**Background**

Players of the thick-necked shamisen, a fretless three-stringed Japanese lute with a skinned body, travel between lessons and stages. A full-length instrument is awkward on trains, and between pieces it is often left leaning against a chair. We need a shamisen that packs small, with a stand to rest it on. We expect to make 100 sets a year.

**Goals**

- Three strings from a standard silk set (1.2, 0.7 and 0.5 mm), tuned to 131, 196 and 262 Hz. Sounding length 700 to 850 mm.
- Neck 28 to 35 mm wide at its top. Strings 3 to 8 mm above the lower end of the playing face.
- Each string is tuned by hand with less than 1 N m and stays at pitch.
- The thick string has the buzz that players expect, adjustable by hand over at least 1 mm with the strings on.
- The instrument comes apart without tools into a case 500 mm long inside. Put together, no joint under the player's hand is open more than 0.2 mm.
- The right forearm can rest on the body for hours without meeting a hard edge. A strap can be hooked to the body.
- The instrument lifts out of the stand with one hand and touches nothing hard there.

**Constraints**

- Instrument no heavier than 2.6 kg.
- String pull of 200 N in all, left on permanently.
- Rooms from dry winter heating to humid summer, and stage lights.
- Each skin comes from a piece no larger than 330 mm square, as the trade sells them.
- Stand within 200 mm wide, 370 mm deep and 700 mm high. Loaded, it must not tip over when tilted 8 degrees in any direction.
- The maker is a small instrument workshop with woodworking, metal-turning, milling, sheet-cutting and spraying equipment. It can also buy in castings, mouldings, pressings, springs, cord, leather and standard hardware.

**Design reasoning**

**What the strings ask for**

I start with the pull. Silk of 1.2 mm weighs about 1.48 g/m, so at 131 Hz and 775 mm sounding length it pulls 0.00148 × (2 × 0.775 × 131)² = 61 N. The other two pull 46 and 42 N, which makes 149 N together. At 850 mm the same strings would pull 149 × (850/775)² = 179 N, close to the whole allowance. I keep 775 mm and size the load path for the full 200 N.

The strings run from the pegs over the nut and bridge to a corded tailpiece, which bends over the body's tail edge and hooks on a spike. The pull therefore closes within the instrument: the tail edge pushes the body up against the neck's heel, and the stand sees only weight.

**Three lengths for one case**

From spike tip to head the instrument measures 1,008 mm. One joint would give two pieces that average (1,008 + 75 of overlap)/2 = 541 mm, too long for the case. Two joints are needed. The longest piece is then the lower neck with its spike, at 414 mm, and the body slides off that spike.

A plain tenon with enough play to slide by hand would let the playing faces step by that play. I use half laps 55 mm long, split down the middle of the neck. One lap carries a rib that tapers 1 in 25, and the other a matching groove. The rib bites 1.2 mm from home, so it grips by 1.2/25 = 0.048 mm and sets the two faces level. A 6.4 mm tapered tenon on each tip enters a 7 mm hole, bears only outward and draws the lap shut.

The router scatters by about 0.1 mm, more than that grip. So 0.3 mm is left on each rib's back and on the lap round it, and every joint is milled to its own mate. At 100 a year that is bearable, but the pieces do not interchange.

The strings lie about 20 mm in front of the neck's middle, so they bend it with 200 × 0.02 = 4 N m. One half of a lap has a section modulus of about 2,000 mm³, which gives 2 MPa, little for rosewood along the grain. The neck is 31 mm wide at the top and 33 mm deep. Its sections are routed from both sides, grain lengthwise.

The spike is rosewood too, glued 44 mm into the heel. Where it passes the body's upper wall it is a 20 × 22 mm rectangle with the same 1 in 25 wedge. The rectangle stops the body twisting, and the wedge holds it without tools. At the tail a brass ferrule slides in a brass bush. The tailpiece pulls on it about 2 mm from the bush's face, so the spike's 12 mm tip is hardly bent.

**A frame that holds two drums**

The body is 222 × 241 × 100 mm. Cut from one block, it would turn about 5.3 litres of rosewood into a 1.5 litre frame, and two of its sides would have short grain, weak where the skins bend them. Four staves waste less and keep the grain along every side. All have the same 345 mm plan radius, so their mitres are flat. Each corner is glued and located by two 6 mm dowels.

Natural skin slackens and splits as humidity changes, so both skins are polyester film, 0.25 mm in front and 0.35 mm behind. Stretched 0.3 % both ways, the film carries 4,000 × 0.003/(1 − 0.38) = 19 MPa, or 4.8 and 6.8 N/mm. A 300 mm square leaves at least 25 mm of waste on each side for the clamps. The film is stretched over the glued rim itself, trimmed, and its 15 mm margin glued down the side.

A leather cover, 4 mm thick and formed over a tool, bears on both rims and bridges the left side for the forearm. Two cords tie it on. A turned brass button on the upper wall takes the strap.

**Pegs and buzz**

The thick string winds at about 4.9 mm radius, so its peg must hold 61 × 0.0049 = 0.30 N m. Geared tuners would hold it, but they add weight at the far end of the neck. A peg with a 1 in 25 taper locks itself when pushed in. In bare wood its seat would go oval with the seasons, so each peg runs in two brass bushes. The pegs are rosewood, turned, with six milled flats on the grip and black lacquer. They have 7 mm of spare taper, but after 5 mm the string hole reaches the cheek, so they take up 5/25 = 0.2 mm of wear on the diameter.

The nut is 0.6 mm brass sheet with a rolled edge. The buzz comes from an acetal block under the thick string, 15 mm below the nut. A spring pushes it out with about 19 N, and an M2.5 thumb screw from behind holds it back. An oblong brass sleeve stops the block turning, so one turn moves it 0.45 mm. The head swells to 53 mm wide here to house all this.

The bridge is bamboo with an acetate saddle. It is not glued: the strings' break over it presses it on the skin with about 12 N.

**Leaning, not hanging**

A stand that hangs the instrument by its head must catch it under the swelling below the nut, at least 704 + 151 = 855 mm up and above the 700 mm limit. So the body's tail lies in two cradles and the neck leans back 17 degrees into a fork, 402 mm up from the body's middle. The fork's gap is 45 mm; with 2 mm felt on each side, the neck has about 4.5 mm of play either way and lifts straight out.

The tail slopes 8.7 degrees where the cradle arms stand, and their hollows are bevelled to match. Felt in the gap and the hollows alone would leave the prong tips and the arms' ends bare, and a careless hand can knock the neck or the body on them. So the fork's felt runs on round both tips and 10 mm up their outsides. The arms' ends are rounded to 8 mm along the same bevel, and each cradle felt turns 105 degrees round its end. The spike's tip hangs about 35 mm clear of the base. Base, feet, arms, post and fork are beech, routed from boards, rounded and lacquered. Moulds would not pay at this volume.

I buy the strings, tailpiece, cords, dowels, wood screws and thumb screw, and have the spring wound.

**Order of work**

1. Glue the spike into the heel and the ferrule on the spike. Fit the neck stave to the spike before the frame is closed.
2. Glue the staves in two pairs, join them, and add the tail bush and button. Stretch the skins.
3. Glue bushes, nut and sleeve into the head, and lap each peg into its own pair. Fit the buzz unit and glue the head to the upper neck.
4. Wax the wedges, push the spike through the body and slide the neck together.
5. Put in the pegs, tie on the cover, hook on the tailpiece, string up and slide the bridge under.
6. Lay the instrument in the stand, which is glued, screwed and lined with felt beforehand.

**Against the brief**

- Pitches and sounding length: met, 775 mm.
- Neck width: met, 31 mm at the top.
- String height: met, 5.3 mm by the drawing and about 4.8 mm once the bridge has sunk an estimated 0.6 mm.
- Tuning under 1 N m and holding pitch: to be tested on each peg after lapping.
- Buzz: the adjustment is met, 1.5 mm inward from the drawn setting and about 0.4 mm outward to the string. The sound is to be tested.
- Case: met in length, 414 mm at most. The waxed wedges close with 100 to 140 N; parting them by hand after months under string pull is to be tested.
- Joints within 0.2 mm: to be tested on each neck after fitting.
- Forearm and strap: provided for; comfort and the button's hold are to be tested.
- One-handed lift and soft contact: met, with felt in fork and cradles that runs on round the prong tips and the arms' ends.
- Mass: an estimated 2.25 kg, to be weighed.
- 200 N of string pull: met by calculation in the neck's laps, with 2 MPa against a bending strength of about 100 MPa; the spike, the tail edge and creep are to be tested.
- Skin blanks: met, 300 mm.
- Humidity: to be tested. The spike has 0.06 mm a side for swelling, or 0.12/20 = 0.6 % of its width. Rosewood cut the wrong way of the grain swells that much with about 3 % more moisture, and the hole hardly grows with it. The spike's ring direction must be fixed, or the play enlarged, before release.
- Stage lights: not shown. Heat slackens the film, and how much of its 0.3 % stretch remains has to be worked out.
- Stand size: met, 180 × 330 × 628 mm.
- Tilt: met by estimate. The feet reach 85 mm to each side and the instrument's centre of gravity is about 400 mm up, so it tips near 12 degrees. Front to back the base allows more, but tilted forward the neck would leave the fork near 13 degrees.

Some weak spots remain. A sideways knock of 12 N m at a lap puts about 12/0.055 = 220 N on one 6.4 mm tenon, the joint's weak direction. This is still open: the tenon's root and the wall of its hole need a strength sum, and a thicker tenon if the root falls short, or one set nearer the neck's middle if the wall does. The pegs need hand lapping. The cover's upper cord, which goes round the heel, must be untied before packing. The head reaches about 70 mm behind the base, so the stand cannot go flat against a wall.

design.py (build123d, millimetres) builds the pieces and their assembly, and ends with product, the parts list, where each made piece names the folder of its shop programs. Its other words: bodies: what moves as one, the first standing still; joins: how the copies of a body hold; joints: a tree, each at 0 in the pose drawn; holds_by: the pair that keeps a setting, or hand, or load; stops: copies that meet at the end of a range; followers: pushed along until they touch; springs: their two ends; cables: drawn only; order: each copy with the way it comes from, and how far; show: about six seconds of the product at work; set: formed after fitting; comes_out: pulls right out; in_place: wound, tied or threaded where it sits; yearly: how many are made in a year; spec: the ratings, loads, sizes and flows of such a product; turn: leaves its place by turning. Part 1 of 2:

FILE: design.py
"""Thick-necked shamisen on its stand."""
from math import asin, cos, degrees, radians, sin, sqrt, tan

from build123d import *


# The instrument's frame: origin in the middle of the front rim, z up the neck, y toward the back
LEAN = 17
ON_STAND = Pos(0, 81, 220) * Rot(-LEAN, 0, 0)
GLUE, TIGHT = 0.05, 0.02  # a side: play in glued joints, grip of a peg that is pushed home
DRAW = 1.2  # the wedges of laps and spike bite so far from home; waxed, they close with 100 to 140 N
FIT_STOCK = 0.3  # left on each wedge's back and on the lap round each rib, and cut away to suit its own mate

# Body
HALF_WIDE, HALF_LONG, PLAN_R, BARREL_R, RIM_R = 111, 120.5, 345, 110, 3
DEEP, RIM, WALL = 100, 19, 21
DOWEL_D, DOWEL_L, DOWEL_IN, DOWEL_HOLE, DOWEL_Y = 6, 20, 17, 10.5, (35, 65)
FRONT_SKIN, BACK_SKIN, WRAP = 0.25, 0.35, 15  # polyester drum film, and the edge that is glued down
SKIN_STRETCH = 0.003  # both ways: 19 MPa, or 4.8 N/mm in front, where the bridge sinks 0.6
SKIN_BLANK = 300  # square; the stretching clamps grip its waste
COVER_T, COVER_GAP, COVER_OVAL, COVER_CORNER, COVER_OVER, COVER_END = 4, 3.5, (55, 28), 5, 4, -77
BUTTON_D, BUTTON_WAIST, BUTTON_FOOT, BUTTON_H, BUTTON_COVE, BUTTON_AT = 13, 5.6, 8, 10, 2, (11.5, 6)

# Neck
FACE_Y, FACE_END, NUT_Z = -3, 131, 740
HEAD_Z = 704  # the head's glue line
NECK_HALF, NECK_WIDENS, FACE_IN = 15.5, 0.75, 0.5
NECK_DEEP = 33
LOWER_LAP, LAP_L = 198, 55
UPPER_LAP = 505
LAP_Y, RIB_W, RIB_TAPER, RIB_H, RIB_R, RIB_Z, GROOVE_DEEP = 15, 12, 1 / 25, 4, 3.2, (7, 53), 4.3  # a wedge
SOCKET_X, SOCKET_D, SOCKET_DEEP = 8, 7, 11  # the reamed mortise in a lap's shoulder
TONGUE_D, TONGUE_L, TONGUE_TAPER, TONGUE_DRAW, TONGUE_LEAD = 6.4, 10, 1 / 50, 3, 1  # the tenon on a lap's tip
TONGUE_X = SOCKET_X + (SOCKET_D - TONGUE_D) / 2  # it bears only outward, which draws the lap shut, and is free in y
HEEL_Z, HEEL_STEP = 102, 12
HEEL = [(3, 6, 36), (3, 6.5, 33), (2.8, 6.8, 28), (1.7, 4.4, 23), (0.5, 1.3, 17.5), (0.1, 0.3, 11.5),
        (0, 0, 6), (0, 0, 1.5)]  # swell of face, side and back

# Spike and tail
SPIKE_Y, SPIKE_W, SPIKE_H, SPIKE_R, SPIKE_TAPER = 32, 20, 22, 4.5, (90, -110)
SPIKE_ROOT, SPIKE_TOP = 121, 163  # where it is deepest, and its end in the heel
WEDGE, SCARF, SPIKE_PLAY = 1 / 25, 1 / 4, 0.06  # slope of its back in the stave and in the heel; a side, for swelling
SPIKE_LAND, SPIKE_RELIEF = 10, 0.5  # the stave grips it so deep, and is clear of it further in
TIP_D, TIP_Z, TIP_LEAD = 12, -151, 2
FERRULE_D, FERRULE_L, FERRULE_Z, FERRULE_LEAD = 14, 36, -143, (0.6, 2.5)  # behind the tailpiece
TAIL_D, TAIL_L, TAIL_FLANGE, TAIL_H, TAIL_R, TAIL_Z = 17, 14, 24, 7, 2, -116  # the tail bush
TAIL_LEAD, FUNNEL = 1.2, 8  # cones in bush and stave that lead the spike in

# Head, from the middle of the nut on the playing face
SWELL = [(HEAD_Z - NUT_Z, 15.5, 33, 15.5), (-31, 21, 35, 23), (-24, 25, 37, 25), (-16, 26.5, 37.5, 21),
         (-8, 25, 36, 14), (0, 22, 34, 8)]  # z, half width, depth, depth of the round back
SCROLL_ARCS, SCROLL_ROWS = ((195, 22), (70, 63)), 14  # radius and turn of the front's two arcs
SCROLL_HALF, SCROLL_DEEP, SCROLL_CROWN = 36, 25, 9  # at its end
CRESCENT, CRESCENT_R = (88, 90), 26  # the hollow that thins the end to a lip
CHEEK_X, CHEEK_FROM, SHOULDER_Z, SHOULDER_SLANT = 21, 2, 89, 25
WINDOW_W, WINDOW_Z = 23, (0.5, 72)
WINDOW_R = 3.5  # round corners
VALLEY_Z, VALLEY_DEEP, VALLEY_R = -6, 0.7, 11  # the hollow below the nut
TENON_W, TENON_H, TENON_L, TENON_R, TENON_Y = 12, 18, 28, 4.5, 15
NUT_W, NUT_ROLL, NUT_PROUD = 32, 3, 1.8
NUT_T, NUT_SUNK, NUT_CURL = 0.6, 4.5, 240

# Pegs
SPLAY = 3.5
PEGS = [(24.5, 63.5, SPLAY, 1), (19, 41, SPLAY, -1), (14.5, 17, -SPLAY, 1)]  # y, z, splay, side of the grip
PEG_L, PEG_PAST, SHAFT_L, NECKING_L, NECKING_R, GRIP_SMALL, GRIP_LARGE, PEG_EDGE = 147, 22.5, 55, 7, 8, 20, 30, 1
PEG_TIP, PEG_TAPER, STRING_HOLE, STRING_HOLE_Z = 8, 1 / 25, 1.6, 17
BUSH_SEAT, FLANGE_T, FLANGE_R, FLANGE_OVER = 20, 3, 1.2, 2.5
LARGE_BUSH, SMALL_BUSH, BUSH_L, BUSH_PLAY = 12, 10, 7.5, 0.01  # each pair of holes is reamed in line

# Strings, bridge, tailpiece. At 131, 196 and 262 Hz the strings pull 61, 46 and 42 N
STRINGS, AT_NUT, AT_BRIDGE, STRING_END = (1.2, 0.7, 0.5), 9.5, 11, 12
WOUND_AT, WINDINGS, STRING_PULL = (-9.5, 0, 6), 3, 200  # where each meets its peg; turns; rated newtons in all
BRIDGE_Z, BRIDGE_L, BRIDGE_W, RIDGE_L, RIDGE_W, SADDLE_L, SADDLE_T = -35, 63, 8, 37, 6, 33, 1.5
BRIDGE_FOOT, BRIDGE_H, ARCH_W, ARCH_H, SADDLE_H, SADDLE_SUNK, NOTCH = 2.5, 7, 14, 2.5, 4.5, 2, 0.6
CORD_D, LOOP_R, LOOP_SLANT, LOOP, KNOT = 4.5, 4.5, 55, (13, 1.5, -114.5), (0, 13, -133)
TIE_D, TIE_Y = 2, (52, 56)  # the arm cover's cords
ROUND_HEEL = [(-24.6, 46), (-24, 28), (-22.3, 13), (0, 13), (22.3, 13), (24, 28), (24.6, 46), (19, 57), (6, 62), (-12, 62)]

# Buzz unit, under the thick string
BUZZ_Z, BLOCK_PROUD, SLEEVE_W, SLEEVE_L, SLEEVE_R, SLEEVE_T = -15, 1.5, 6, 10, 2, 0.5
SLEEVE_H, BLOCK_H, BLOCK_PLAY = 12, 12, 0.1  # the sleeve stands on the mortise's floor
BUZZ_D, BUZZ_PITCH, BUZZ_TAP, BUZZ_DRILL = 2.5, 0.45, 8.5, 9.5  # M2.5
SPRING_D, SPRING_WIRE, SPRING_COILS, SPRING_FREE, SPRING_SEAT, SPRING_HOLE = 4.5, 0.7, 15, 26, 29, 4.8
THUMB_L, THUMB_SEAT, THUMB_COLLAR, THUMB_HEAD = 30, 34.5, (5, 4), (11, 2.5)  # collar and head to DIN 464

# Stand
BASE_W, BASE_L, BASE_T, BASE_CORNER, BASE_EDGE = 180, 330, 24, 12, 8
FOOT_W, FOOT_T, FOOT_CORNER, FOOT_IN = 24, 6, 8, 15
ARM_X, ARM_T, ARM_EDGE, ARM_TOE, TOE_H, NOSE_R, SCOOP = 52, 21, 2, 24, 6, 8, (43, 88)
ARM_HEEL, ARM_SCREWS = 195, (70, 150)
FELT_T, FELT_GIVES, FORK_FELT_W, FELT_PAST, CRADLE_SWEEP = 2, 0.2, 30, 10, (-47, 13)
PAD_T, PAD_W, PAD_SWEEP = 3, 17, (5, 30)  # two felts in each cradle; the cover's cords pass between them
PAD_WRAP = 105  # how far each felt turns round its end of the arm
FORK_Z, FORK_T, FORK_W, FORK_GAP, FORK_DEEP, FORK_EDGE, FORK_TIP = 402, 38, 77, 45, 54, 5, 7
FORK_BACK, FORK_FLAT, FORK_SCREWS = 22, 14, (-8, 8)
POST_T, POST_EDGE, POST_FOOT, POST_TOP, POST_SUNK, POST_SCREWS = 22, 4, 56, 28, 10, (15, 41)
SCREW, BUTTON_SCREW = (3.5, 45), (3, 25)  # countersunk wood screws
PILOT, CLEAR = 0.7, 0.5  # pilot hole as a share of the screw; play in the clearance hole
PILOT_DEEP, BUTTON_PILOT = SCREW[1] + 1, BUTTON_SCREW[1] - BUTTON_H + 1

LOW = (Align.CENTER, Align.CENTER, Align.MIN)
HIGH = (Align.CENTER, Align.CENTER, Align.MAX)


def sag(radius, half):
    return radius - sqrt(radius**2 - half**2)


def drilled(d, depth):
    """A drilled hole with its point, from z = 0 down."""
    with BuildPart() as hole:
        with BuildSketch(Plane.XZ):
            Polygon((0, 0), (0, -depth - 0.3 * d), (d / 2, -depth), (d / 2, 0), align=None)
        revolve(axis=Axis.Z)
    return hole.part


def turned(points, rounds=()):
    """A piece turned about z from its corners (r, z); rounds are (corner, radius)."""
    with BuildPart() as part:
        with BuildSketch(Plane.XZ) as profile:
            Polygon(*points, align=None)
            for k, radius in rounds:
                fillet(profile.vertices().sort_by_distance((*points[k], 0))[0], radius)
        revolve(axis=Axis.Z)
    return part.part


# ------------------------------------------------------------------ body
RIM_AT = PLAN_R - sag(BARREL_R, DEEP / 2)  # the rim's outer edge, from the centre of the plan arc
BUTTON = (Pos(0, DEEP / 2, HALF_LONG - PLAN_R) * Rot(0, BUTTON_AT[0], 0) * Pos(0, 0, PLAN_R - BARREL_R)
          * Rot(BUTTON_AT[1], 0, 0) * Pos(0, 0, BARREL_R))


def bowed(rim, belly, t=0.0, rim_r=0):
    """A stave's face as (y, distance from the centre of its plan arc), t beyond both rims."""
    with BuildSketch() as section:
        with BuildLine():
            ThreePointArc((-t, rim), (DEEP / 2, belly), (DEEP + t, rim))
            Polyline((-t, rim), (-t, 0), (DEEP + t, 0), (DEEP + t, rim))
        make_face()
        if rim_r:
            fillet(section.vertices().group_by(Axis.Y)[-1], rim_r)
    return section.sketch


def outside(t=0.0):
    return bowed(PLAN_R + t - sag(BARREL_R + t, DEEP / 2 + t), PLAN_R + t, t, RIM_R + t)


def inside():
    return bowed(RIM_AT - RIM, PLAN_R - WALL)


def ring(reach, section):
    """The section carried all round the plan arc of the stave whose crest is at z = reach."""
    centre = (0, 0, reach - PLAN_R)
    with BuildPart() as part:
        with BuildSketch(Plane(centre, x_dir=(0, 1, 0), z_dir=(-1, 0, 0))):
            add(section)
        revolve(axis=Axis(centre, (0, 1, 0)))
    return part.part


def barrel(section):
    """All that lies within the four staves' rings."""
    with BuildPart() as part:
        for k, reach in enumerate(2 * [HALF_LONG, HALF_WIDE]):
            add(Rot(0, 90 * k, 0) * ring(reach, section), mode=Mode.INTERSECT if k else Mode.ADD)
    return part.part


def mitre(reach, other, side=1):
    """The plane of a stave's mitre: origin on the crest's corner, x running inward along it, z into the next stave."""
    own, next_ = Vector(0, 0, reach - PLAN_R), Vector(side * (other - PLAN_R), 0, 0)
    normal = (own - next_).normalized()
    inward = Vector(side * normal.Z, 0, -side * normal.X)
    corner = (own + next_) / 2 - inward * sqrt(PLAN_R**2 - (own - next_).length ** 2 / 4)
    return Plane(corner, x_dir=inward, z_dir=normal)


def dowel_seats(reach, other):
    return [Pos(0, y, 0) * mitre(reach, other, side).location * Pos(DOWEL_IN, 0, 0) for side in (1, -1) for y in DOWEL_Y]


def stave(reach, other):
    """A stave, crest toward +z, about the middle of the body: convex outside, hollowed inside, mitred and dowelled."""
    with BuildPart() as part:
        add(ring(reach, outside()))
        add(ring(reach, inside()), mode=Mode.SUBTRACT)
        for side in (1, -1):
            split(bisect_by=mitre(reach, other, side), keep=Keep.BOTTOM)
        with Locations(*dowel_seats(reach, other)):
            add(drilled(DOWEL_D + GLUE, DOWEL_HOLE), mode=Mode.SUBTRACT)
    return part.part


def make_side_stave():
    return stave(HALF_WIDE, HALF_LONG)


def spike_section(z, slope, side=0.0, face=0.0):
    """The spike's square at z, or with play a hole for it. Its front is straight, and its back slopes from the root."""
    with BuildSketch(Plane.XY.offset(z)) as section:
        with Locations((0, -SPIKE_H / 2 - face)):
            RectangleRounded(SPIKE_W + 2 * side, SPIKE_H + 2 * face + slope * (z - SPIKE_ROOT), SPIKE_R, align=(Align.CENTER, Align.MIN))
    return section.sketch


def spike_bar(ends, *section):
    return loft([spike_section(z, *section) for z in ends], mode=Mode.PRIVATE)


def make_neck_stave():
    with BuildPart() as part:
        add(stave(HALF_LONG, HALF_WIDE))
        with Locations((0, SPIKE_Y, DRAW)):
            add(spike_bar((SPIKE_TAPER[0], SPIKE_ROOT), WEDGE, SPIKE_PLAY), mode=Mode.SUBTRACT)
        with Locations((0, SPIKE_Y, 0)):
            add(spike_bar((SPIKE_TAPER[0], HALF_LONG - SPIKE_LAND), 0, SPIKE_RELIEF, SPIKE_RELIEF), mode=Mode.SUBTRACT)
        with Locations(BUTTON * Pos(0, 0, 1)):
            add(drilled(PILOT * BUTTON_SCREW[0], BUTTON_PILOT + 1), mode=Mode.SUBTRACT)
    return part.part


def make_tail_stave():
    hole = TAIL_D / 2 + GLUE
    with BuildPart() as part:
        add(stave(HALF_LONG, HALF_WIDE))
        with Locations((0, SPIKE_Y, HALF_LONG + 1)):
            CounterBoreHole(hole, (TAIL_FLANGE + CLEAR) / 2, HALF_LONG + 1 + TAIL_Z)
        with Locations((0, SPIKE_Y, -TAIL_Z - TAIL_L)):
            Cone(hole + FUNNEL, hole, FUNNEL, align=HIGH, mode=Mode.SUBTRACT)
    return part.part


def skin(t):
    """As fitted: clamps stretch the blank over the glued rim; when that has set, the waste is trimmed off, and the margin warmed and glued down."""
    with BuildPart() as part:
        add(barrel(outside(GLUE + t)))
        add(barrel(outside(GLUE)), mode=Mode.SUBTRACT)
        split(bisect_by=Plane.XZ.offset(-WRAP))
    return part.part


def make_front_skin():
    return skin(FRONT_SKIN)


def make_back_skin():
    return skin(BACK_SKIN)


def cover_form(t=0.0, over=COVER_OVER):
    """The inside of the arm cover, or with t its outside: oval, so that it bears on both rims and curls over them."""
    middle = PLAN_R + COVER_GAP - COVER_OVAL[1]
    with BuildSketch() as section:
        with Locations((DEEP / 2, middle)):
            Ellipse(COVER_OVAL[0] + t, COVER_OVAL[1] + t)
        with Locations((DEEP / 2, 0)):
            Rectangle(2 * COVER_OVAL[0] + 4 * COVER_T, middle, align=(Align.CENTER, Align.MIN))
            Rectangle(DEEP + 2 * over, 2 * PLAN_R, align=(Align.CENTER, Align.MIN), mode=Mode.INTERSECT)
    with BuildPart() as part:
        add(barrel(section.sketch))
        fillet([e for e in part.edges() if e.bounding_box().size.Y > DEEP], COVER_CORNER + t)
    return part.part


def make_arm_cover():
    with BuildPart() as part:
        add(cover_form(COVER_T))
        add(cover_form(), mode=Mode.SUBTRACT)
        split(bisect_by=Plane.YZ.offset(COVER_END), keep=Keep.BOTTOM)
    return part.part


BUTTON_PROFILE = [(0, 0), (BUTTON_FOOT / 2, 0), (BUTTON_FOOT / 2, 0.8), (BUTTON_WAIST / 2, 3),
                  (BUTTON_D / 2, BUTTON_H - 0.8), (BUTTON_D / 2, BUTTON_H), (0, BUTTON_H)]


def make_strap_button():
    with BuildPart() as part:
        add(turned(BUTTON_PROFILE, [(3, BUTTON_COVE)]))
        with Locations((0, 0, BUTTON_H)):
            CounterSinkHole((BUTTON_SCREW[0] + CLEAR) / 2, BUTTON_SCREW[0], counter_sink_angle=90)
    return part.part


def tail_bush_profile():
    bore, seat, flange = FERRULE_D / 2 + 0.03, TAIL_D / 2, TAIL_FLANGE / 2
    return [(bore, -TAIL_L), (seat, -TAIL_L), (seat, 0), (flange, 0), (flange, TAIL_H), (bore, TAIL_H)]


def make_tail_bush():
    with BuildPart() as part:
        add(turned(tail_bush_profile(), [(4, TAIL_R)]))
        chamfer(part.edges().group_by(Axis.Z)[0].sort_by(SortBy.RADIUS)[0], TAIL_LEAD)
    return part.part


# ------------------------------------------------------------------ neck
def outline(plane, face, half, deep, back, crown=0.0):
    """A section of neck or head: face toward -y, sides bowed out to half, and a round back."""
    with BuildSketch(plane) as section:
        with BuildLine():
            if crown:
                ThreePointArc((-face, crown), (0, 0), (face, crown))
            else:
                Line((-face, 0), (face, 0))
            for side in (1, -1):
                TangentArc((side * half, deep - back), (side * face, crown), tangent=(0, -1))
            EllipticalCenterArc((0, deep - back), half, back, 0, arc_size=180)
        make_face()
    return section.sketch


def neck_section(z, origin, face=0, side=0, back=0):
    half = NECK_HALF + NECK_WIDENS * (HEAD_Z - z) / (HEAD_Z - LOWER_LAP)
    return outline(Plane.XY.offset(z - origin), half - FACE_IN + face, half + side, NECK_DEEP + back, half)


def rib_outline(rib):
    """The wedge on a lap's face as (y, z), or the groove that takes it, DRAW short of home, on the lap that points the other way."""
    ends = RIB_Z if rib else (-LAP_L, RIB_Z[1] + 1)
    side = [((RIB_W - RIB_TAPER * (z if rib else z + DRAW)) / 2, z if rib else LAP_L - z) for z in ends]
    with BuildSketch() as sketch:
        Polygon(*side, *[(-y, z) for y, z in side[::-1]], align=None)
        fillet(sketch.vertices(), RIB_R)
    return sketch.sketch


def tongue_r(z):
    return (TONGUE_D + TONGUE_TAPER * (TONGUE_DRAW - z)) / 2


def lap_waste(rib):
    """What a half lap takes away, from its shoulder toward +z. It leaves a tenon on the tip, a mortise in the shoulder,
    and a rib or the groove for one."""
    r = tongue_r(TONGUE_L - TONGUE_LEAD)
    with BuildPart() as waste:
        Box(NECK_DEEP, 3 * NECK_DEEP, LAP_L, align=(Align.MIN, Align.CENTER, Align.MIN))
        with Locations((0, 0, LAP_L)):
            Box(2 * NECK_DEEP, 3 * NECK_DEEP, LAP_L, align=LOW)
        with Locations((-TONGUE_X, LAP_Y, LAP_L)):
            add(turned([(0, 0), (tongue_r(0), 0), (r, TONGUE_L - TONGUE_LEAD), (r - TONGUE_LEAD, TONGUE_L), (0, TONGUE_L)]), mode=Mode.SUBTRACT)
        with Locations((SOCKET_X, LAP_Y, 0)):
            add(drilled(SOCKET_D, SOCKET_DEEP))
        with BuildSketch(Plane((0, LAP_Y, 0), x_dir=(0, 1, 0), z_dir=(1, 0, 0))):
            add(rib_outline(rib))
        extrude(amount=RIB_H if rib else GROOVE_DEEP, dir=(1 if rib else -1, 0, 0), mode=Mode.SUBTRACT if rib else Mode.ADD)
    return waste.part


LAP_DOWN = Pos(0, 0, LAP_L) * Rot(0, 180, 0)
PAST_LAP = LAP_L + TONGUE_L + 1
HEEL_FRONT, HEEL_SEAT = WRAP + 1, HALF_LONG + GLUE  # the heel seats behind the skin's edge


def neck_bar(origin, top):
    """A straight length of neck, from below the lap that starts at origin."""
    return loft([neck_section(z, origin) for z in (origin + LAP_L - PAST_LAP, top)], mode=Mode.PRIVATE)


def heel_bar():
    return loft([neck_section(HEEL_Z + k * HEEL_STEP, 0, *swell) for k, swell in enumerate(HEEL + 7 * [()])], mode=Mode.PRIVATE)


def make_lower_neck():
    top = Vector(0, FACE_END)
    slope = Vector(HEEL_FRONT - FACE_Y, HALF_LONG - sag(BARREL_R, DEEP / 2 - HEEL_FRONT)) - top
    with BuildPart() as part:
        add(heel_bar())
        add(Pos(0, -FACE_Y, 0) * ring(HEEL_SEAT, outside()), mode=Mode.SUBTRACT)
        with BuildSketch(Plane.YZ):  # the slope from the playing face down to the body
            Polygon(top - slope / 4, top + 2 * slope, (top.X - slope.X / 4, HEEL_Z - 1), align=None)
        extrude(amount=NECK_DEEP, both=True, mode=Mode.SUBTRACT)
        with Locations((0, SPIKE_Y - FACE_Y, 0)):
            add(spike_bar((HEEL_Z, SPIKE_TOP), -SCARF, GLUE, GLUE), mode=Mode.SUBTRACT)
        add(Pos(0, 0, LOWER_LAP) * lap_waste(rib=True), mode=Mode.SUBTRACT)
    return part.part


def make_middle_neck():
    with BuildPart() as part:
        add(neck_bar(LOWER_LAP, UPPER_LAP + PAST_LAP))
        add(LAP_DOWN * lap_waste(rib=False), mode=Mode.SUBTRACT)
        add(Pos(0, 0, UPPER_LAP - LOWER_LAP) * lap_waste(rib=True), mode=Mode.SUBTRACT)
    return part.part


def make_upper_neck():
    with BuildPart() as part:
        add(neck_bar(UPPER_LAP, HEAD_Z))
        add(LAP_DOWN * lap_waste(rib=False), mode=Mode.SUBTRACT)
        with BuildSketch(Pos(0, TENON_Y, HEAD_Z - UPPER_LAP) * Plane.XY):
            RectangleRounded(TENON_W + 2 * GLUE, TENON_H + 2 * GLUE, TENON_R + GLUE)
        extrude(amount=-TENON_L - 1, mode=Mode.SUBTRACT)
    return part.part

def make_spike():
    """A scarf for the heel, a wedge for the neck stave, a long taper, and the round tip."""
    with BuildPart() as part:
        with BuildSketch(Plane.XY.offset(SPIKE_TAPER[1])) as small:
            with BuildLine():  # round, in arcs that answer the square's sides and corners
                for quarter in range(4):
                    CenterArc((0, 0), TIP_D / 2, 90 * quarter - 15, 30)
                    CenterArc((0, 0), TIP_D / 2, 90 * quarter + 15, 60)
            make_face()
        extrude(amount=TIP_Z - SPIKE_TAPER[1])
        chamfer(part.edges().group_by(Axis.Z)[0], TIP_LEAD)
        loft([spike_section(SPIKE_TAPER[0], WEDGE), small.sketch])
        add(spike_bar((SPIKE_TAPER[0], SPIKE_ROOT), WEDGE))
        add(spike_bar((SPIKE_ROOT, SPIKE_TOP), -SCARF))
    return part.part


FERRULE_BORE = TIP_D + 4 * GLUE  # its inner end seats on the spike's taper

def make_ferrule():
    bore, r = FERRULE_BORE / 2, FERRULE_D / 2
    return turned([(bore, 0), (r - FERRULE_LEAD[0], 0), (r, FERRULE_LEAD[1]), (r, FERRULE_L), (bore, FERRULE_L)])


# ------------------------------------------------------------------ head and pegs
PEG_AXES = [Plane((0, y, z), x_dir=(0, 1, 0), z_dir=(side * cos(radians(splay)), 0, side * sin(radians(splay)))).location
            for y, z, splay, side in PEGS]
LARGE_SEATS = [axis * Pos(0, 0, BUSH_SEAT) for axis in PEG_AXES]
SMALL_SEATS = [axis * Rot(180, 0, 0) * Pos(0, 0, BUSH_SEAT) for axis in PEG_AXES]
BUZZ = Plane((-AT_NUT, 0, BUZZ_Z), x_dir=(1, 0, 0), z_dir=(0, -1, 0)).location  # z out of the playing face
SPOT_FACE = FLANGE_OVER + 0.5


def scroll_sections():
    """From the nut, the head sweeps back, widens, thins and takes a crown."""
    _, half, deep, back = SWELL[-1]
    with BuildLine(Plane.YZ) as front:
        box = JernArc((0, 0), (0, 1), SCROLL_ARCS[0][0], -SCROLL_ARCS[0][1])
        JernArc(box @ 1, box % 1, SCROLL_ARCS[1][0], -SCROLL_ARCS[1][1])
    for k in range(SCROLL_ROWS + 1):
        t = k / SCROLL_ROWS
        wide = SCROLL_HALF + (half - SCROLL_HALF) * (1 - t) ** 2
        yield outline(Plane(front.wire() @ t, x_dir=(1, 0, 0), z_dir=front.wire() % t), wide - FACE_IN, wide,
                      deep + (SCROLL_DEEP - deep) * t**3, back, SCROLL_CROWN * sin(radians(min(90, 130 * t))) ** 2)


def make_head():
    scroll = list(scroll_sections())
    with BuildPart() as part:
        loft([outline(Plane.XY.offset(z), half - FACE_IN, half, deep, back) for z, half, deep, back in SWELL])
        loft(scroll)
        with BuildSketch(Plane.YZ.offset(CHEEK_X)):  # the cheeks are flat as far as the shoulder
            Polygon((-1, CHEEK_FROM), (2 * NECK_DEEP, CHEEK_FROM),
                    Vector(-1, SHOULDER_Z) + Vector(2 * NECK_DEEP, 0).rotate(Axis.Z, -SHOULDER_SLANT), (-1, SHOULDER_Z), align=None)
        mirror(extrude(amount=CHEEK_X, mode=Mode.SUBTRACT), Plane.YZ, mode=Mode.SUBTRACT)
        with Locations(Pos(0, *CRESCENT) * Rot(0, 90, 0)):
            Cylinder(CRESCENT_R, 3 * SCROLL_HALF, mode=Mode.SUBTRACT)
        with BuildSketch(Plane.XZ):
            with Locations((0, sum(WINDOW_Z) / 2)):
                RectangleRounded(WINDOW_W, WINDOW_Z[1] - WINDOW_Z[0], WINDOW_R)
        extrude(amount=2 * NECK_DEEP, both=True, mode=Mode.SUBTRACT)
        with Locations(Pos(0, VALLEY_DEEP - VALLEY_R, VALLEY_Z) * Rot(0, 90, 0)):
            Cylinder(VALLEY_R, 4 * CHEEK_X, mode=Mode.SUBTRACT)
        with BuildSketch(Plane.XZ):
            SlotCenterToCenter(NUT_W, NUT_ROLL + 2 * GLUE)
        extrude(amount=NUT_SUNK, both=True, mode=Mode.SUBTRACT)
        with BuildSketch(Pos(0, TENON_Y, HEAD_Z - NUT_Z) * Plane.XY):
            RectangleRounded(TENON_W, TENON_H, TENON_R)
        extrude(amount=-TENON_L)
        for seats, d in ((LARGE_SEATS, LARGE_BUSH), (SMALL_SEATS, SMALL_BUSH)):
            with Locations(*seats):
                Cylinder(d / 2, BUSH_SEAT / 2, align=HIGH, mode=Mode.SUBTRACT)
                Cylinder((d + SPOT_FACE) / 2, FLANGE_T, align=LOW, mode=Mode.SUBTRACT)
        with BuildSketch(BUZZ):
            RectangleRounded(SLEEVE_W + 2 * GLUE, SLEEVE_L + 2 * GLUE, SLEEVE_R + GLUE)
        extrude(amount=SLEEVE_H, both=True, mode=Mode.SUBTRACT)
        with Locations(BUZZ):
            CounterBoreHole((BUZZ_D + CLEAR) / 2, SPRING_HOLE / 2, SPRING_SEAT)
        with Locations(BUZZ * Pos(0, 0, -THUMB_SEAT)):
            Cylinder(THUMB_COLLAR[0] / 2 + CLEAR, THUMB_COLLAR[1], align=HIGH, mode=Mode.SUBTRACT)
    return part.part


def peg_r(z):
    return (PEG_TIP + PEG_TAPER * z) / 2


GRIP_Z = SHAFT_L + NECKING_L
PEG_PROFILE = [(0, 0), (peg_r(0) - 0.5, 0), (peg_r(0.5), 0.5), (peg_r(SHAFT_L), SHAFT_L), (GRIP_SMALL / 2 - 0.3, GRIP_Z),
               (GRIP_LARGE / 2 - 0.3, PEG_L - PEG_EDGE), (GRIP_LARGE / 2 - 0.3 - PEG_EDGE, PEG_L), (0, PEG_L)]
GRIP_FLARE = (GRIP_LARGE - GRIP_SMALL) / 2 / (PEG_L - GRIP_Z)


def make_peg():
    with BuildPart() as part:
        for z in (-1, PEG_L + 1):  # six flats
            with BuildSketch(Plane.XY.offset(z)):
                RegularPolygon(GRIP_SMALL / 2 + GRIP_FLARE * (z - GRIP_Z), 6)
        loft()
        add(turned(PEG_PROFILE, [(3, NECKING_R)]), mode=Mode.INTERSECT)
        with Locations(Pos(0, 0, STRING_HOLE_Z) * Rot(90, 0, 0)):
            Hole(STRING_HOLE / 2)
    return part.part


def bush_profile(d, side):
    """From the seat of the flange outward; the bore has the peg's taper, and grips it."""
    inner, outer = (peg_r(PEG_PAST + side * (BUSH_SEAT + z)) - TIGHT for z in (-BUSH_L, FLANGE_T))
    seat, flange = d / 2 - BUSH_PLAY, (d + FLANGE_OVER) / 2
    return [(inner, -BUSH_L), (seat, -BUSH_L), (seat, 0), (flange, 0), (flange, FLANGE_T), (outer, FLANGE_T)]


def make_large_bush():
    return turned(bush_profile(LARGE_BUSH, 1), [(4, FLANGE_R)])


def make_small_bush():
    return turned(bush_profile(SMALL_BUSH, -1), [(4, FLANGE_R)])


NUT_Y = NUT_ROLL / 2 - NUT_PROUD  # centre of the roll


def make_nut():
    mid = (NUT_ROLL - NUT_T) / 2
    with BuildPart() as part:
        with BuildSketch(Plane.YZ):
            with BuildLine():
                Line((NUT_SUNK, -mid), (NUT_Y, -mid))
                CenterArc((NUT_Y, 0), mid, 270, -NUT_CURL)
            trace(line_width=NUT_T)
        extrude(amount=NUT_W / 2, both=True)
    return part.part


def make_buzz_sleeve():
    with BuildPart() as part:
        with BuildSketch():
            RectangleRounded(SLEEVE_W, SLEEVE_L, SLEEVE_R)
            offset(amount=-SLEEVE_T, mode=Mode.SUBTRACT)
        extrude(amount=-SLEEVE_H)
    return part.part


BLOCK_IN = SLEEVE_T + BLOCK_PLAY


def make_buzz_block():
    """The screw alone keeps it in the sleeve, so that a worn one can be changed."""
    with BuildPart() as part:
        with BuildSketch():
            RectangleRounded(SLEEVE_W - 2 * BLOCK_IN, SLEEVE_L - 2 * BLOCK_IN, SLEEVE_R - BLOCK_IN)
        extrude(amount=BLOCK_H)
        with Locations(Rot(180, 0, 0)):
            Cylinder(BUZZ_D / 2, BUZZ_TAP, align=HIGH, mode=Mode.SUBTRACT)
            add(drilled(BUZZ_D - BUZZ_PITCH, BUZZ_DRILL), mode=Mode.SUBTRACT)
    return part.part


BLOCK_BASE = BLOCK_H - BLOCK_PROUD  # its depth under the playing face
BUZZ_DOWN = SLEEVE_H - BLOCK_BASE  # to the mortise's floor
BUZZ_ENGAGED = THUMB_L - THUMB_SEAT + BLOCK_BASE  # of the screw in the block
SPRING_FITTED = SPRING_SEAT - BLOCK_BASE


def make_buzz_spring():
    with BuildPart() as part:
        Cylinder(SPRING_D / 2, SPRING_FITTED, align=LOW)
        Hole(SPRING_D / 2 - SPRING_WIRE)
    return part.part


def make_thumb_screw():
    with BuildPart() as part:
        Cylinder(BUZZ_D / 2, THUMB_L, align=HIGH)
        Cylinder(THUMB_COLLAR[0] / 2, THUMB_COLLAR[1], align=LOW)
        with Locations((0, 0, THUMB_COLLAR[1])):
            Cylinder(THUMB_HEAD[0] / 2, THUMB_HEAD[1], align=LOW)
    return part.part


# ------------------------------------------------------------------ bridge and tailpiece
ARCH_R = (ARCH_W**2 / 4 + ARCH_H**2) / (2 * ARCH_H)


def make_bridge():
    rise = BRIDGE_H - BRIDGE_FOOT
    with BuildPart() as part:
        with BuildSketch():
            SlotOverall(BRIDGE_L, BRIDGE_W)
        extrude(amount=BRIDGE_H)
        with BuildSketch(Plane.YZ):  # the ridge narrows to the saddle
            Polygon((-BRIDGE_W / 2 - 0.3, 0), (BRIDGE_W / 2 + 0.3, 0), (RIDGE_W / 2, BRIDGE_H), (-RIDGE_W / 2, BRIDGE_H), align=None)
        extrude(amount=BRIDGE_L, both=True, mode=Mode.INTERSECT)
        with BuildSketch(Plane.XZ):  # two low wings, and the arch between them
            with Locations(*[(side * (RIDGE_L + BRIDGE_L) / 2, BRIDGE_H + 1) for side in (1, -1)]):
                SlotOverall(BRIDGE_L, 2 * (rise + 1))
            with Locations((0, ARCH_H - ARCH_R)):
                Circle(ARCH_R)
        extrude(amount=BRIDGE_W, both=True, mode=Mode.SUBTRACT)
        with BuildSketch(Plane.XY.offset(BRIDGE_H)):
            SlotCenterToCenter(SADDLE_L, SADDLE_T + 2 * GLUE)
        extrude(amount=-SADDLE_SUNK, mode=Mode.SUBTRACT)
    return part.part


def make_saddle():
    with BuildPart() as part:
        with BuildSketch() as blade:
            Rectangle(SADDLE_L, SADDLE_H, align=(Align.CENTER, Align.MIN))
            fillet(blade.vertices().group_by(Axis.Y)[-1], 1)
            with Locations(*[(k * AT_BRIDGE, SADDLE_H + 1 - NOTCH) for k in (-1, 0, 1)]):
                Circle(1, mode=Mode.SUBTRACT)
        extrude(amount=SADDLE_T)
    return part.part


def make_tailpiece():
    """Knotted from braided cord: an eye for the spike, a knot, and a loop for each string."""
    eye = Vector(0, SPIKE_Y, TAIL_Z - TAIL_H - CORD_D / 2)
    with BuildPart() as part:
        with Locations(eye):
            Torus((FERRULE_D + CORD_D) / 2, CORD_D / 2)
        with Locations(KNOT):
            Sphere(CORD_D)
        ends = [eye - (0, (FERRULE_D + CORD_D) / 2, 0)]
        for k in (-1, 0, 1):
            loop = Pos(k * LOOP[0], *LOOP[1:]) * Rot(-LOOP_SLANT, 0, 0)
            with Locations(loop):
                Torus(LOOP_R, CORD_D / 2 - 0.3)
            ends.append((loop * Pos(0, LOOP_R, 0)).position)
        for k, end in enumerate(ends):
            leg = Vector(KNOT) - end
            with Locations(Plane(end, z_dir=leg)):
                Cylinder(CORD_D / 2 - 0.5, leg.length, align=LOW)
            if k:
                with Locations(*[Plane(end + leg * share, z_dir=leg).location * Rot(20, 15, 0) for share in (0.2, 0.55)]):
                    Torus(CORD_D - 1, CORD_D / 2)
    return part.part


def tie(round_about, end=1):
    """A cord of the arm cover: from under its flap along an end stave, once round something, and back."""
    lying, under_flap = 0.65 * TIE_D, COVER_GAP - TIE_D / 2
    strands = [[(COVER_END - 6, y, under_flap), (COVER_END + 5, y, lying), (COVER_END / 2, y, lying)] for y in TIE_Y]
    course = strands[0] + [(x, y, lying) for x, y in round_about] + strands[1][::-1]
    with BuildPart() as part:
        with BuildLine() as path:
            FilletPolyline([(x, y, end * (HALF_LONG - PLAN_R + sqrt((PLAN_R + lift - sag(BARREL_R, y - DEEP / 2)) ** 2 - x**2)))
                            for x, y, lift in course], radius=2 * TIE_D)
        with BuildSketch(path.wire() ^ 0):
            Circle(TIE_D / 2)
        sweep()
    return part.part


def make_neck_cord():
    return tie(ROUND_HEEL)


def make_spike_cord():
    r = (TAIL_FLANGE + TIE_D) / 2 / cos(radians(20))
    return tie([(r * cos(radians(a)), SPIKE_Y + r * sin(radians(a))) for a in range(160, 480, 40)], end=-1)


# ------------------------------------------------------------------ stand
def side_view(y, z):
    """A point of the instrument's frame as (y, z) of the stand."""
    at = (ON_STAND * Pos(0, y, z)).position
    return Vector(at.Y, at.Z)


DECK = FOOT_T + BASE_T
BEVEL = degrees(asin(ARM_X / PLAN_R))  # the tail's slope at the arms
CRADLE_R = BARREL_R + PAD_T - FELT_GIVES


def cradle_axis(side):
    """The axis of the tail's barrel over an arm, as x; the hollow is cut about it."""
    return ON_STAND * Pos(0, DEEP / 2, PLAN_R - HALF_LONG) * Rot(0, -side * BEVEL, 0) * Pos(0, 0, BARREL_R - PLAN_R)


def hollow_z(x):
    """The bottom of the bevelled hollow at x, in the instrument's frame."""
    return PLAN_R - HALF_LONG - (PLAN_R - BARREL_R + CRADLE_R) / cos(radians(BEVEL)) + x * tan(radians(BEVEL))


CRADLE = side_view(DEEP / 2, hollow_z(ARM_X + ARM_T / 2 + 1) + CRADLE_R)  # centre of the hollow before it is bevelled
PADS = [cradle_axis(side) * Rot(0, 0, turn) for side in (1, -1) for turn in (0, 180)]
FORK_Y = FACE_Y + NECK_DEEP + FELT_T - FELT_GIVES  # bottom of the fork's gap
POST_FACE = FORK_Y + FORK_BACK
POST_KNEE = FORK_Z - FORK_T / 2 - 10
POST_Y = side_view(POST_FACE, POST_KNEE).X
UNDER_ARMS = [(side * ARM_X, y) for side in (-1, 1) for y in ARM_SCREWS]
UNDER_POST = [(0, POST_Y + y) for y in POST_SCREWS]
BEHIND_POST = [ON_STAND * Pos(0, POST_FACE + POST_TOP, FORK_Z + z) * Rot(-90, 0, 0) for z in FORK_SCREWS]


def from_below(x, y):
    return Pos(x, y, FOOT_T) * Rot(180, 0, 0)


def pilot():
    return drilled(PILOT * SCREW[0], PILOT_DEEP)


def make_base():
    with BuildPart() as part:
        with BuildSketch(Plane.XY.offset(FOOT_T)):
            RectangleRounded(BASE_W, BASE_L, BASE_CORNER, align=(Align.CENTER, Align.MIN))
        extrude(amount=BASE_T)
        fillet(part.edges().group_by(Axis.Z)[-1], BASE_EDGE)
        fillet(part.edges().group_by(Axis.Z)[0], ARM_EDGE)
        with BuildSketch(Pos(0, POST_Y + POST_FOOT / 2, DECK) * Plane.XY):
            RectangleRounded(POST_T + 2 * GLUE, POST_FOOT + 2 * GLUE, POST_EDGE + GLUE)
        extrude(amount=-POST_SUNK, mode=Mode.SUBTRACT)
        with Locations(*[from_below(*at) for at in UNDER_ARMS + UNDER_POST]):
            CounterSinkHole((SCREW[0] + CLEAR) / 2, SCREW[0], counter_sink_angle=90)
    return part.part


def make_foot():
    with BuildPart() as part:
        with BuildSketch():
            RectangleRounded(FOOT_W, FOOT_W, FOOT_CORNER)
        extrude(amount=FOOT_T)
        fillet(part.edges().group_by(Axis.Z)[0], ARM_EDGE)
    return part.part


def toward(angle):
    """A direction in the side view, from straight down toward the back."""
    return Vector(sin(radians(angle)), -cos(radians(angle)))


NOSE = toward(PAD_SWEEP[1]) * (CRADLE_R + NOSE_R)  # centre of an arm's rounded rear end, from the cradle's axis


def cradle_waste():
    """What the bevelled cut takes off an arm, about the cradle's axis: the hollow, and the rounding of both ends."""
    end = NOSE + toward(180 + PAD_SWEEP[1] - PAD_WRAP) * NOSE_R
    rise = [(end.X, end.Y), (CRADLE_R, end.Y), (CRADLE_R, 0)]
    with BuildPart() as part:
        with BuildSketch(Plane.YZ):
            with BuildLine():
                CenterArc((0, 0), CRADLE_R, -90 - PAD_SWEEP[1], 2 * PAD_SWEEP[1])
                CenterArc((NOSE.X, NOSE.Y), NOSE_R, 90 + PAD_SWEEP[1] - PAD_WRAP, PAD_WRAP)
                CenterArc((-NOSE.X, NOSE.Y), NOSE_R, 90 - PAD_SWEEP[1], PAD_WRAP)
                Polyline(*rise, *[(-y, z) for y, z in rise[::-1]])
            make_face()
        extrude(amount=BASE_W / 2, both=True)
    return part.part


def arm_outline():
    front, rear = CRADLE_SWEEP
    with BuildSketch() as sketch:
        with BuildLine():
            hollow = CenterArc(CRADLE, CRADLE_R, rear - 90, front - rear)
            nose = JernArc(hollow @ 1, hollow % 1, NOSE_R, 180)
            Spline(nose @ 1, SCOOP, (ARM_TOE, DECK + TOE_H), tangents=[nose % 1, (0, -1)])
            Polyline((ARM_TOE, DECK + TOE_H), (ARM_TOE, DECK), (ARM_HEEL, DECK), (ARM_HEEL, DECK + TOE_H))
            horn = JernArc(hollow @ 0, -(hollow % 0), NOSE_R, -120)
            Spline(horn @ 1, (ARM_HEEL, DECK + TOE_H), tangents=[horn % 1, (0, -1)])
        make_face()
    return sketch.sketch


def make_arm(side=1):
    with BuildPart() as part:
        with BuildSketch(Plane.YZ):
            add(arm_outline())
        extrude(amount=ARM_T / 2, both=True)
        fillet([e for e in part.edges() if e.bounding_box().size.X < 1 and e.center().Z > DECK + 1], ARM_EDGE)
        with Locations(Pos(-side * ARM_X, 0, 0) * cradle_axis(side)):
            add(cradle_waste(), mode=Mode.SUBTRACT)
        with Locations(*[from_below(0, y) for y in ARM_SCREWS]):
            add(pilot(), mode=Mode.SUBTRACT)
    return part.part


def make_left_arm():
    return make_arm(-1)


def post_outline():
    top, foot = FORK_Z + FORK_T / 2 + POST_EDGE, DECK - POST_SUNK
    corners = [(POST_Y, foot), (POST_Y + POST_FOOT, foot), (POST_Y + POST_FOOT, 2 * DECK), side_view(POST_FACE + POST_TOP, POST_KNEE),
               side_view(POST_FACE + POST_TOP, top), side_view(POST_FACE, top), side_view(POST_FACE, POST_KNEE)]
    with BuildSketch() as sketch:
        Polygon(*corners, align=None)
        for corner, radius in zip(corners[2:], (200, 40, 6, 5, 40)):
            fillet(sketch.vertices().sort_by_distance(Vector(corner))[0], radius)
    return sketch.sketch


def make_post():
    with BuildPart() as part:
        with BuildSketch(Plane.YZ):
            add(post_outline())
        extrude(amount=POST_T / 2, both=True)
        fillet([e for e in part.edges() if e.bounding_box().size.X < 1 and e.center().Z > DECK], POST_EDGE)
        with Locations(*[from_below(*at) for at in UNDER_POST]):
            add(pilot(), mode=Mode.SUBTRACT)
        with Locations(*BEHIND_POST):
            CounterSinkHole((SCREW[0] + CLEAR) / 2, SCREW[0], POST_TOP + 1, counter_sink_angle=90)
    return part.part


def fork_outline():
    """From the bottom of the gap, the prongs toward -y."""
    with BuildSketch() as sketch:
        with Locations((0, FORK_BACK)):
            Rectangle(FORK_W, FORK_DEEP + FORK_BACK, align=(Align.CENTER, Align.MAX))
        fillet(sketch.vertices().group_by(Axis.Y)[-1], (FORK_W - FORK_FLAT) / 2)
        with Locations((0, -FORK_DEEP)):
            SlotOverall(2 * FORK_DEEP, FORK_GAP, rotation=90, mode=Mode.SUBTRACT)
        fillet(sketch.vertices().group_by(Axis.Y)[0], FORK_TIP)
    return sketch.sketch


def make_fork():
    with BuildPart() as part:
        with BuildSketch():
            add(fork_outline())
        extrude(amount=FORK_T / 2, both=True)
        fillet(part.edges().filter_by(Plane.XY), FORK_EDGE)
        with Locations(*[Pos(0, FORK_BACK + POST_TOP, z) * Rot(-90, 0, 0) for z in FORK_SCREWS]):
            add(pilot(), mode=Mode.SUBTRACT)
    return part.part


def make_cradle_felt():
    with BuildPart() as part:
        with BuildSketch(Plane.YZ):
            with BuildLine():
                CenterArc((0, 0), CRADLE_R - PAD_T / 2, PAD_SWEEP[0] - 90, PAD_SWEEP[1] - PAD_SWEEP[0])
                CenterArc((NOSE.X, NOSE.Y), NOSE_R + PAD_T / 2, 90 + PAD_SWEEP[1] - PAD_WRAP, PAD_WRAP)
            trace(line_width=PAD_T)
        extrude(amount=PAD_W / 2, both=True)
    return part.part


FELT_LEG = FORK_DEEP - FORK_GAP / 2 - FORK_TIP

def make_fork_felt():
    """It lines the gap, and runs on round each prong's tip and up its outside."""
    mid, y, r = (FORK_GAP - FELT_T) / 2, -FORK_GAP / 2, FORK_TIP + FELT_T / 2
    tip, outer = y - FELT_LEG, (FORK_W + FELT_T) / 2
    with BuildPart() as part:
        with BuildSketch():
            with BuildLine():
                CenterArc((0, y), mid, 0, 180)
                for side in (1, -1):
                    Line((side * mid, y), (side * mid, tip))
                    Line((side * (mid + r), tip - r), (side * (outer - r), tip - r))
                    Line((side * outer, tip), (side * outer, tip + FELT_PAST))
                for x, start in ((mid + r, 180), (outer - r, 270), (r - outer, 180), (-mid - r, 270)):
                    CenterArc((x, tip), r, start, 90)
            trace(line_width=FELT_T)
        extrude(amount=FORK_FELT_W / 2, both=True)
    return part.part


def make_screw(d, length):
    return turned([(0, 0), (0, -length), (0.1, -length), (d / 2, 1.2 * d - length), (d / 2, -d / 2), (d, 0)])


def make_dowel():
    with BuildPart() as part:
        Cylinder(DOWEL_D / 2, DOWEL_L)
        chamfer(part.edges().filter_by(GeomType.CIRCLE), 0.8)
    return part.part


# ------------------------------------------------------------------ assembly
NECK = ON_STAND * Pos(0, FACE_Y, 0)
HEAD = NECK * Pos(0, 0, NUT_Z)
SPIKE = ON_STAND * Pos(0, SPIKE_Y, 0)
BRIDGE = ON_STAND * Pos(0, -GLUE - FRONT_SKIN, BRIDGE_Z) * Rot(90, 0, 0)
FORK = ON_STAND * Pos(0, FORK_Y, FORK_Z)
FLIP = Rot(180, 0, 0)

if __name__ == "__main__":
    side_stave, dowel, peg, large_bush, small_bush = make_side_stave(), make_dowel(), make_peg(), make_large_bush(), make_small_bush()
    foot, cradle_felt, screw = make_foot(), make_cradle_felt(), make_screw(*SCREW)
    assembly = Compound(children=[
        make_base(),  # Base-1
        *[Pos(x * (BASE_W / 2 - FOOT_IN), y, 0) * foot for y in (FOOT_IN, BASE_L - FOOT_IN) for x in (-1, 1)],  # Foot
        Pos(ARM_X, 0, 0) * make_arm(),  # Arm-1
        Pos(-ARM_X, 0, 0) * make_left_arm(),  # Left arm-1
        *[place * cradle_felt for place in PADS],  # Cradle felt
        make_post(),  # Post-1
        FORK * make_fork(),  # Fork-1
        FORK * make_fork_felt(),  # Fork felt-1
        *[place * screw for place in [from_below(*at) for at in UNDER_ARMS + UNDER_POST] + BEHIND_POST],  # Screw
        ON_STAND * make_neck_stave(),  # Neck stave-1
        ON_STAND * Rot(0, 180, 0) * make_tail_stave(),  # Tail stave-1
        *[ON_STAND * Rot(0, turn, 0) * side_stave for turn in (-90, 90)],  # Side stave
        *[ON_STAND * Rot(0, turn, 0) * seat * dowel for turn in (0, 180) for seat in dowel_seats(HALF_LONG, HALF_WIDE)],  # Dowel
        ON_STAND * make_front_skin(),  # Front skin-1
        ON_STAND * Pos(0, DEEP, 0) * FLIP * make_back_skin(),  # Back skin-1
        ON_STAND * make_arm_cover(),  # Arm cover-1
        ON_STAND * make_neck_cord(),  # Neck cord-1
        ON_STAND * make_spike_cord(),  # Spike cord-1
        ON_STAND * BUTTON * make_strap_button(),  # Strap button-1
        ON_STAND * BUTTON * Pos(0, 0, BUTTON_H) * make_screw(*BUTTON_SCREW),  # Button screw-1
        SPIKE * Pos(0, 0, TAIL_Z) * FLIP * make_tail_bush(),  # Tail bush-1
        SPIKE * make_spike(),  # Spike-1
        SPIKE * Pos(0, 0, FERRULE_Z) * make_ferrule(),  # Ferrule-1
        NECK * make_lower_neck(),  # Lower neck-1
        NECK * Pos(0, 0, LOWER_LAP) * make_middle_neck(),  # Middle neck-1
        NECK * Pos(0, 0, UPPER_LAP) * make_upper_neck(),  # Upper neck-1
        HEAD * make_head(),  # Head-1
        HEAD * make_nut(),  # Nut-1
        *[HEAD * seat * large_bush for seat in LARGE_SEATS],  # Large bush
        *[HEAD * seat * small_bush for seat in SMALL_SEATS],  # Small bush
        *[HEAD * axis * Pos(0, 0, -PEG_PAST) * peg for axis in PEG_AXES],  # Peg
        HEAD * BUZZ * make_buzz_sleeve(),  # Buzz sleeve-1
        HEAD * BUZZ * Pos(0, 0, -BLOCK_BASE) * make_buzz_block(),  # Buzz block-1
        HEAD * BUZZ * Pos(0, 0, -SPRING_SEAT) * make_buzz_spring(),  # Buzz spring-1
        HEAD * BUZZ * Pos(0, 0, -THUMB_SEAT) * FLIP * make_thumb_screw(),  # Thumb screw-1
        BRIDGE * make_bridge(),  # Bridge-1
        BRIDGE * Pos(0, SADDLE_T / 2, BRIDGE_H - SADDLE_SUNK) * Rot(90, 0, 0) * make_saddle(),  # Saddle-1
        ON_STAND * make_tailpiece(),  # Tailpiece-1
    ])


def at(place, *point):
    return list((place * Pos(*point)).position)


def way(place, *direction):
    return list((Vector(at(place, *direction)) - place.position).normalized())


def copies(name, count):
    return [f"{name}-{k + 1}" for k in range(count)]


def run(body, place, points):
    """A cable's course through points, straight from corner to corner."""
    points = [Vector(p) for p in points]
    ways = [(b - a).normalized() for a, b in zip(points, points[1:])]
    return [[body, at(place, p), way(place, w)] for a, b, w in zip(points, points[1:], ways) for p in (a + w * 0.4, b - w * 0.4)]


def string(k):
    """From its loose end through its loop, over the tail rim, bridge and nut to its peg, wound from there to the peg's hole, and through it."""
    d, x, side = STRINGS[k], k - 1, PEGS[k][3]
    axis = Pos(0, FACE_Y, NUT_Z) * PEG_AXES[k]
    first, last, steps = side * WOUND_AT[k], STRING_HOLE_Z - PEG_PAST, 4 * WINDINGS + 1
    coil = []
    for n in range(steps + 1):
        z = first + (last - first) * n / steps
        turn = 180 - side * (25 + (65 + 360 * WINDINGS) * n / steps)
        coil.append(axis * Rot(0, 0, turn) * Pos(peg_r(PEG_PAST + z) + d / 2, 0, z))
    top = GLUE + FRONT_SKIN + BRIDGE_H - SADDLE_SUNK + SADDLE_H - NOTCH
    loop = Vector(x * LOOP[0], *LOOP[1:])
    free = [loop + (STRING_END, LOOP_R, -LOOP_R), loop + (0, 3, -2), loop, (loop.X, -3.5, loop.Z + 3), (x * AT_BRIDGE, -top - d / 2, BRIDGE_Z),
            (x * AT_NUT, FACE_Y - NUT_PROUD - d / 2, NUT_Z + 1), coil[0].position]
    wound = [[f"peg {k + 1}", at(ON_STAND * place, 0, 0, 0), way(ON_STAND * place, 0, -side, 0)] for place in coil[1:-1]]
    through = run(f"peg {k + 1}", ON_STAND * coil[-1], [(0, 0, 0), (-PEG_TIP - 4, 0, 0)])
    return {"d": d, "finish": "#e6c84a plastic", "through": run("instrument", ON_STAND, free) + wound + through}


RED = "#b5260c paint"
MADE = [(("Base", "Foot", "Arm", "Left arm", "Post", "Fork"), "beech", RED),
        (("Cradle felt", "Fork felt"), "felt", "yellow felt"),
        (("Neck stave", "Tail stave", "Side stave", "Spike"), "rosewood", "rosewood"),
        (("Lower neck", "Middle neck", "Upper neck", "Head"), "rosewood", "rosewood"),
        (("Arm cover",), "leather", "black fabric"),
        (("Strap button", "Tail bush", "Ferrule", "Large bush", "Small bush"), "brass C360", "brass"),
        (("Nut", "Buzz sleeve"), "brass C260", "brass"),
        (("Peg",), "rosewood", "black paint"),
        (("Bridge",), "bamboo", "#2e1610 paint"),
        (("Saddle",), "acetate", "#3a1c14 plastic"),
        (("Buzz spring",), "stainless steel 304", "stainless steel")]
ARMS = ["Arm-1", "Left arm-1"]
STAVES = ["Neck stave-1", "Tail stave-1", "Side stave-1", "Side stave-2"]
BUSHES = copies("Large bush", 3) + copies("Small bush", 3)
DOWELLED = ["Side stave-2", "Side stave-1", "Side stave-1", "Side stave-2"]  # what each pair of dowels enters
UP, FRONT, BACK = way(ON_STAND, 0, 0, 1), way(ON_STAND, 0, -1, 0), way(ON_STAND, 0, 1, 0)
DOWN = way(ON_STAND, 0, 0, -1)
MITRES = [ON_STAND * Rot(0, turn, 0) * mitre(HALF_LONG, HALF_WIDE, side).location for turn in (0, 180) for side in (1, -1)]


def put(names, come_from=None, travel=30):
    return {"put": [names] if isinstance(names, str) else names, **({"from": come_from, "travel": travel} if come_from else {})}


def half_frame(end, side, m):
    """An end stave with its four dowels, and a side stave on its mitre m."""
    return [put(end), *[put(copies("Dowel", 8)[2 * n:2 * n + 2], way(MITRES[n], 0, 0, 1)) for n in (m, m + 1)], put(side, way(MITRES[m], 0, 0, 1))]


product = {
    "name": "Shamisen on a stand",
    "yearly": 100,
    "pieces": {
        **{name: {"folder": name.lower().replace(" ", "_"), "material": material, "finish": finish} for names, material, finish in MADE for name in names},
        **{f"{side} skin": {"folder": f"{side.lower()}_skin", "material": "PET", "finish": "#f3f0e4 plastic", "set": True} for side in ("Front", "Back")},
        "Buzz block": {"folder": "buzz_block", "material": "acetal (POM)", "finish": "#e8e0c4 plastic",
                       "threads": [{"male": False, "d": BUZZ_D, "pitch": BUZZ_PITCH, "from": [0, 0, 0], "to": [0, 0, BUZZ_TAP]}]},
        "Screw": {"bought": "WOOD 3.5x45"},
        "Button screw": {"bought": "WOOD 3x25"},
        "Dowel": {"bought": "beech dowel 6 x 20", "material": "beech", "finish": "beech"},
        "Thumb screw": {"bought": "knurled thumb screw M2.5 x 30, head to DIN 464", "material": "brass C360", "finish": "brass",
                        "threads": [{"male": True, "d": BUZZ_D, "pitch": BUZZ_PITCH, "from": [0, 0, 0], "to": [0, 0, -THUMB_L]}]},
        **{name: {"bought": "braided cord 2 mm", "material": "fabric", "finish": "black fabric"} for name in ("Neck cord", "Spike cord")},
        "Tailpiece": {"bought": "shamisen tailpiece (neo), knotted silk cord", "material": "fabric", "finish": "#a8327f fabric", "grams": 5}},
    "bodies": {
        "instrument": ["Middle neck-1"],  # with the stand, out of which it lifts
        **{f"peg {k}": [f"Peg-{k}"] for k in (1, 2, 3)},
        "buzz screw": ["Thumb screw-1"],
        "buzz block": ["Buzz block-1"]},
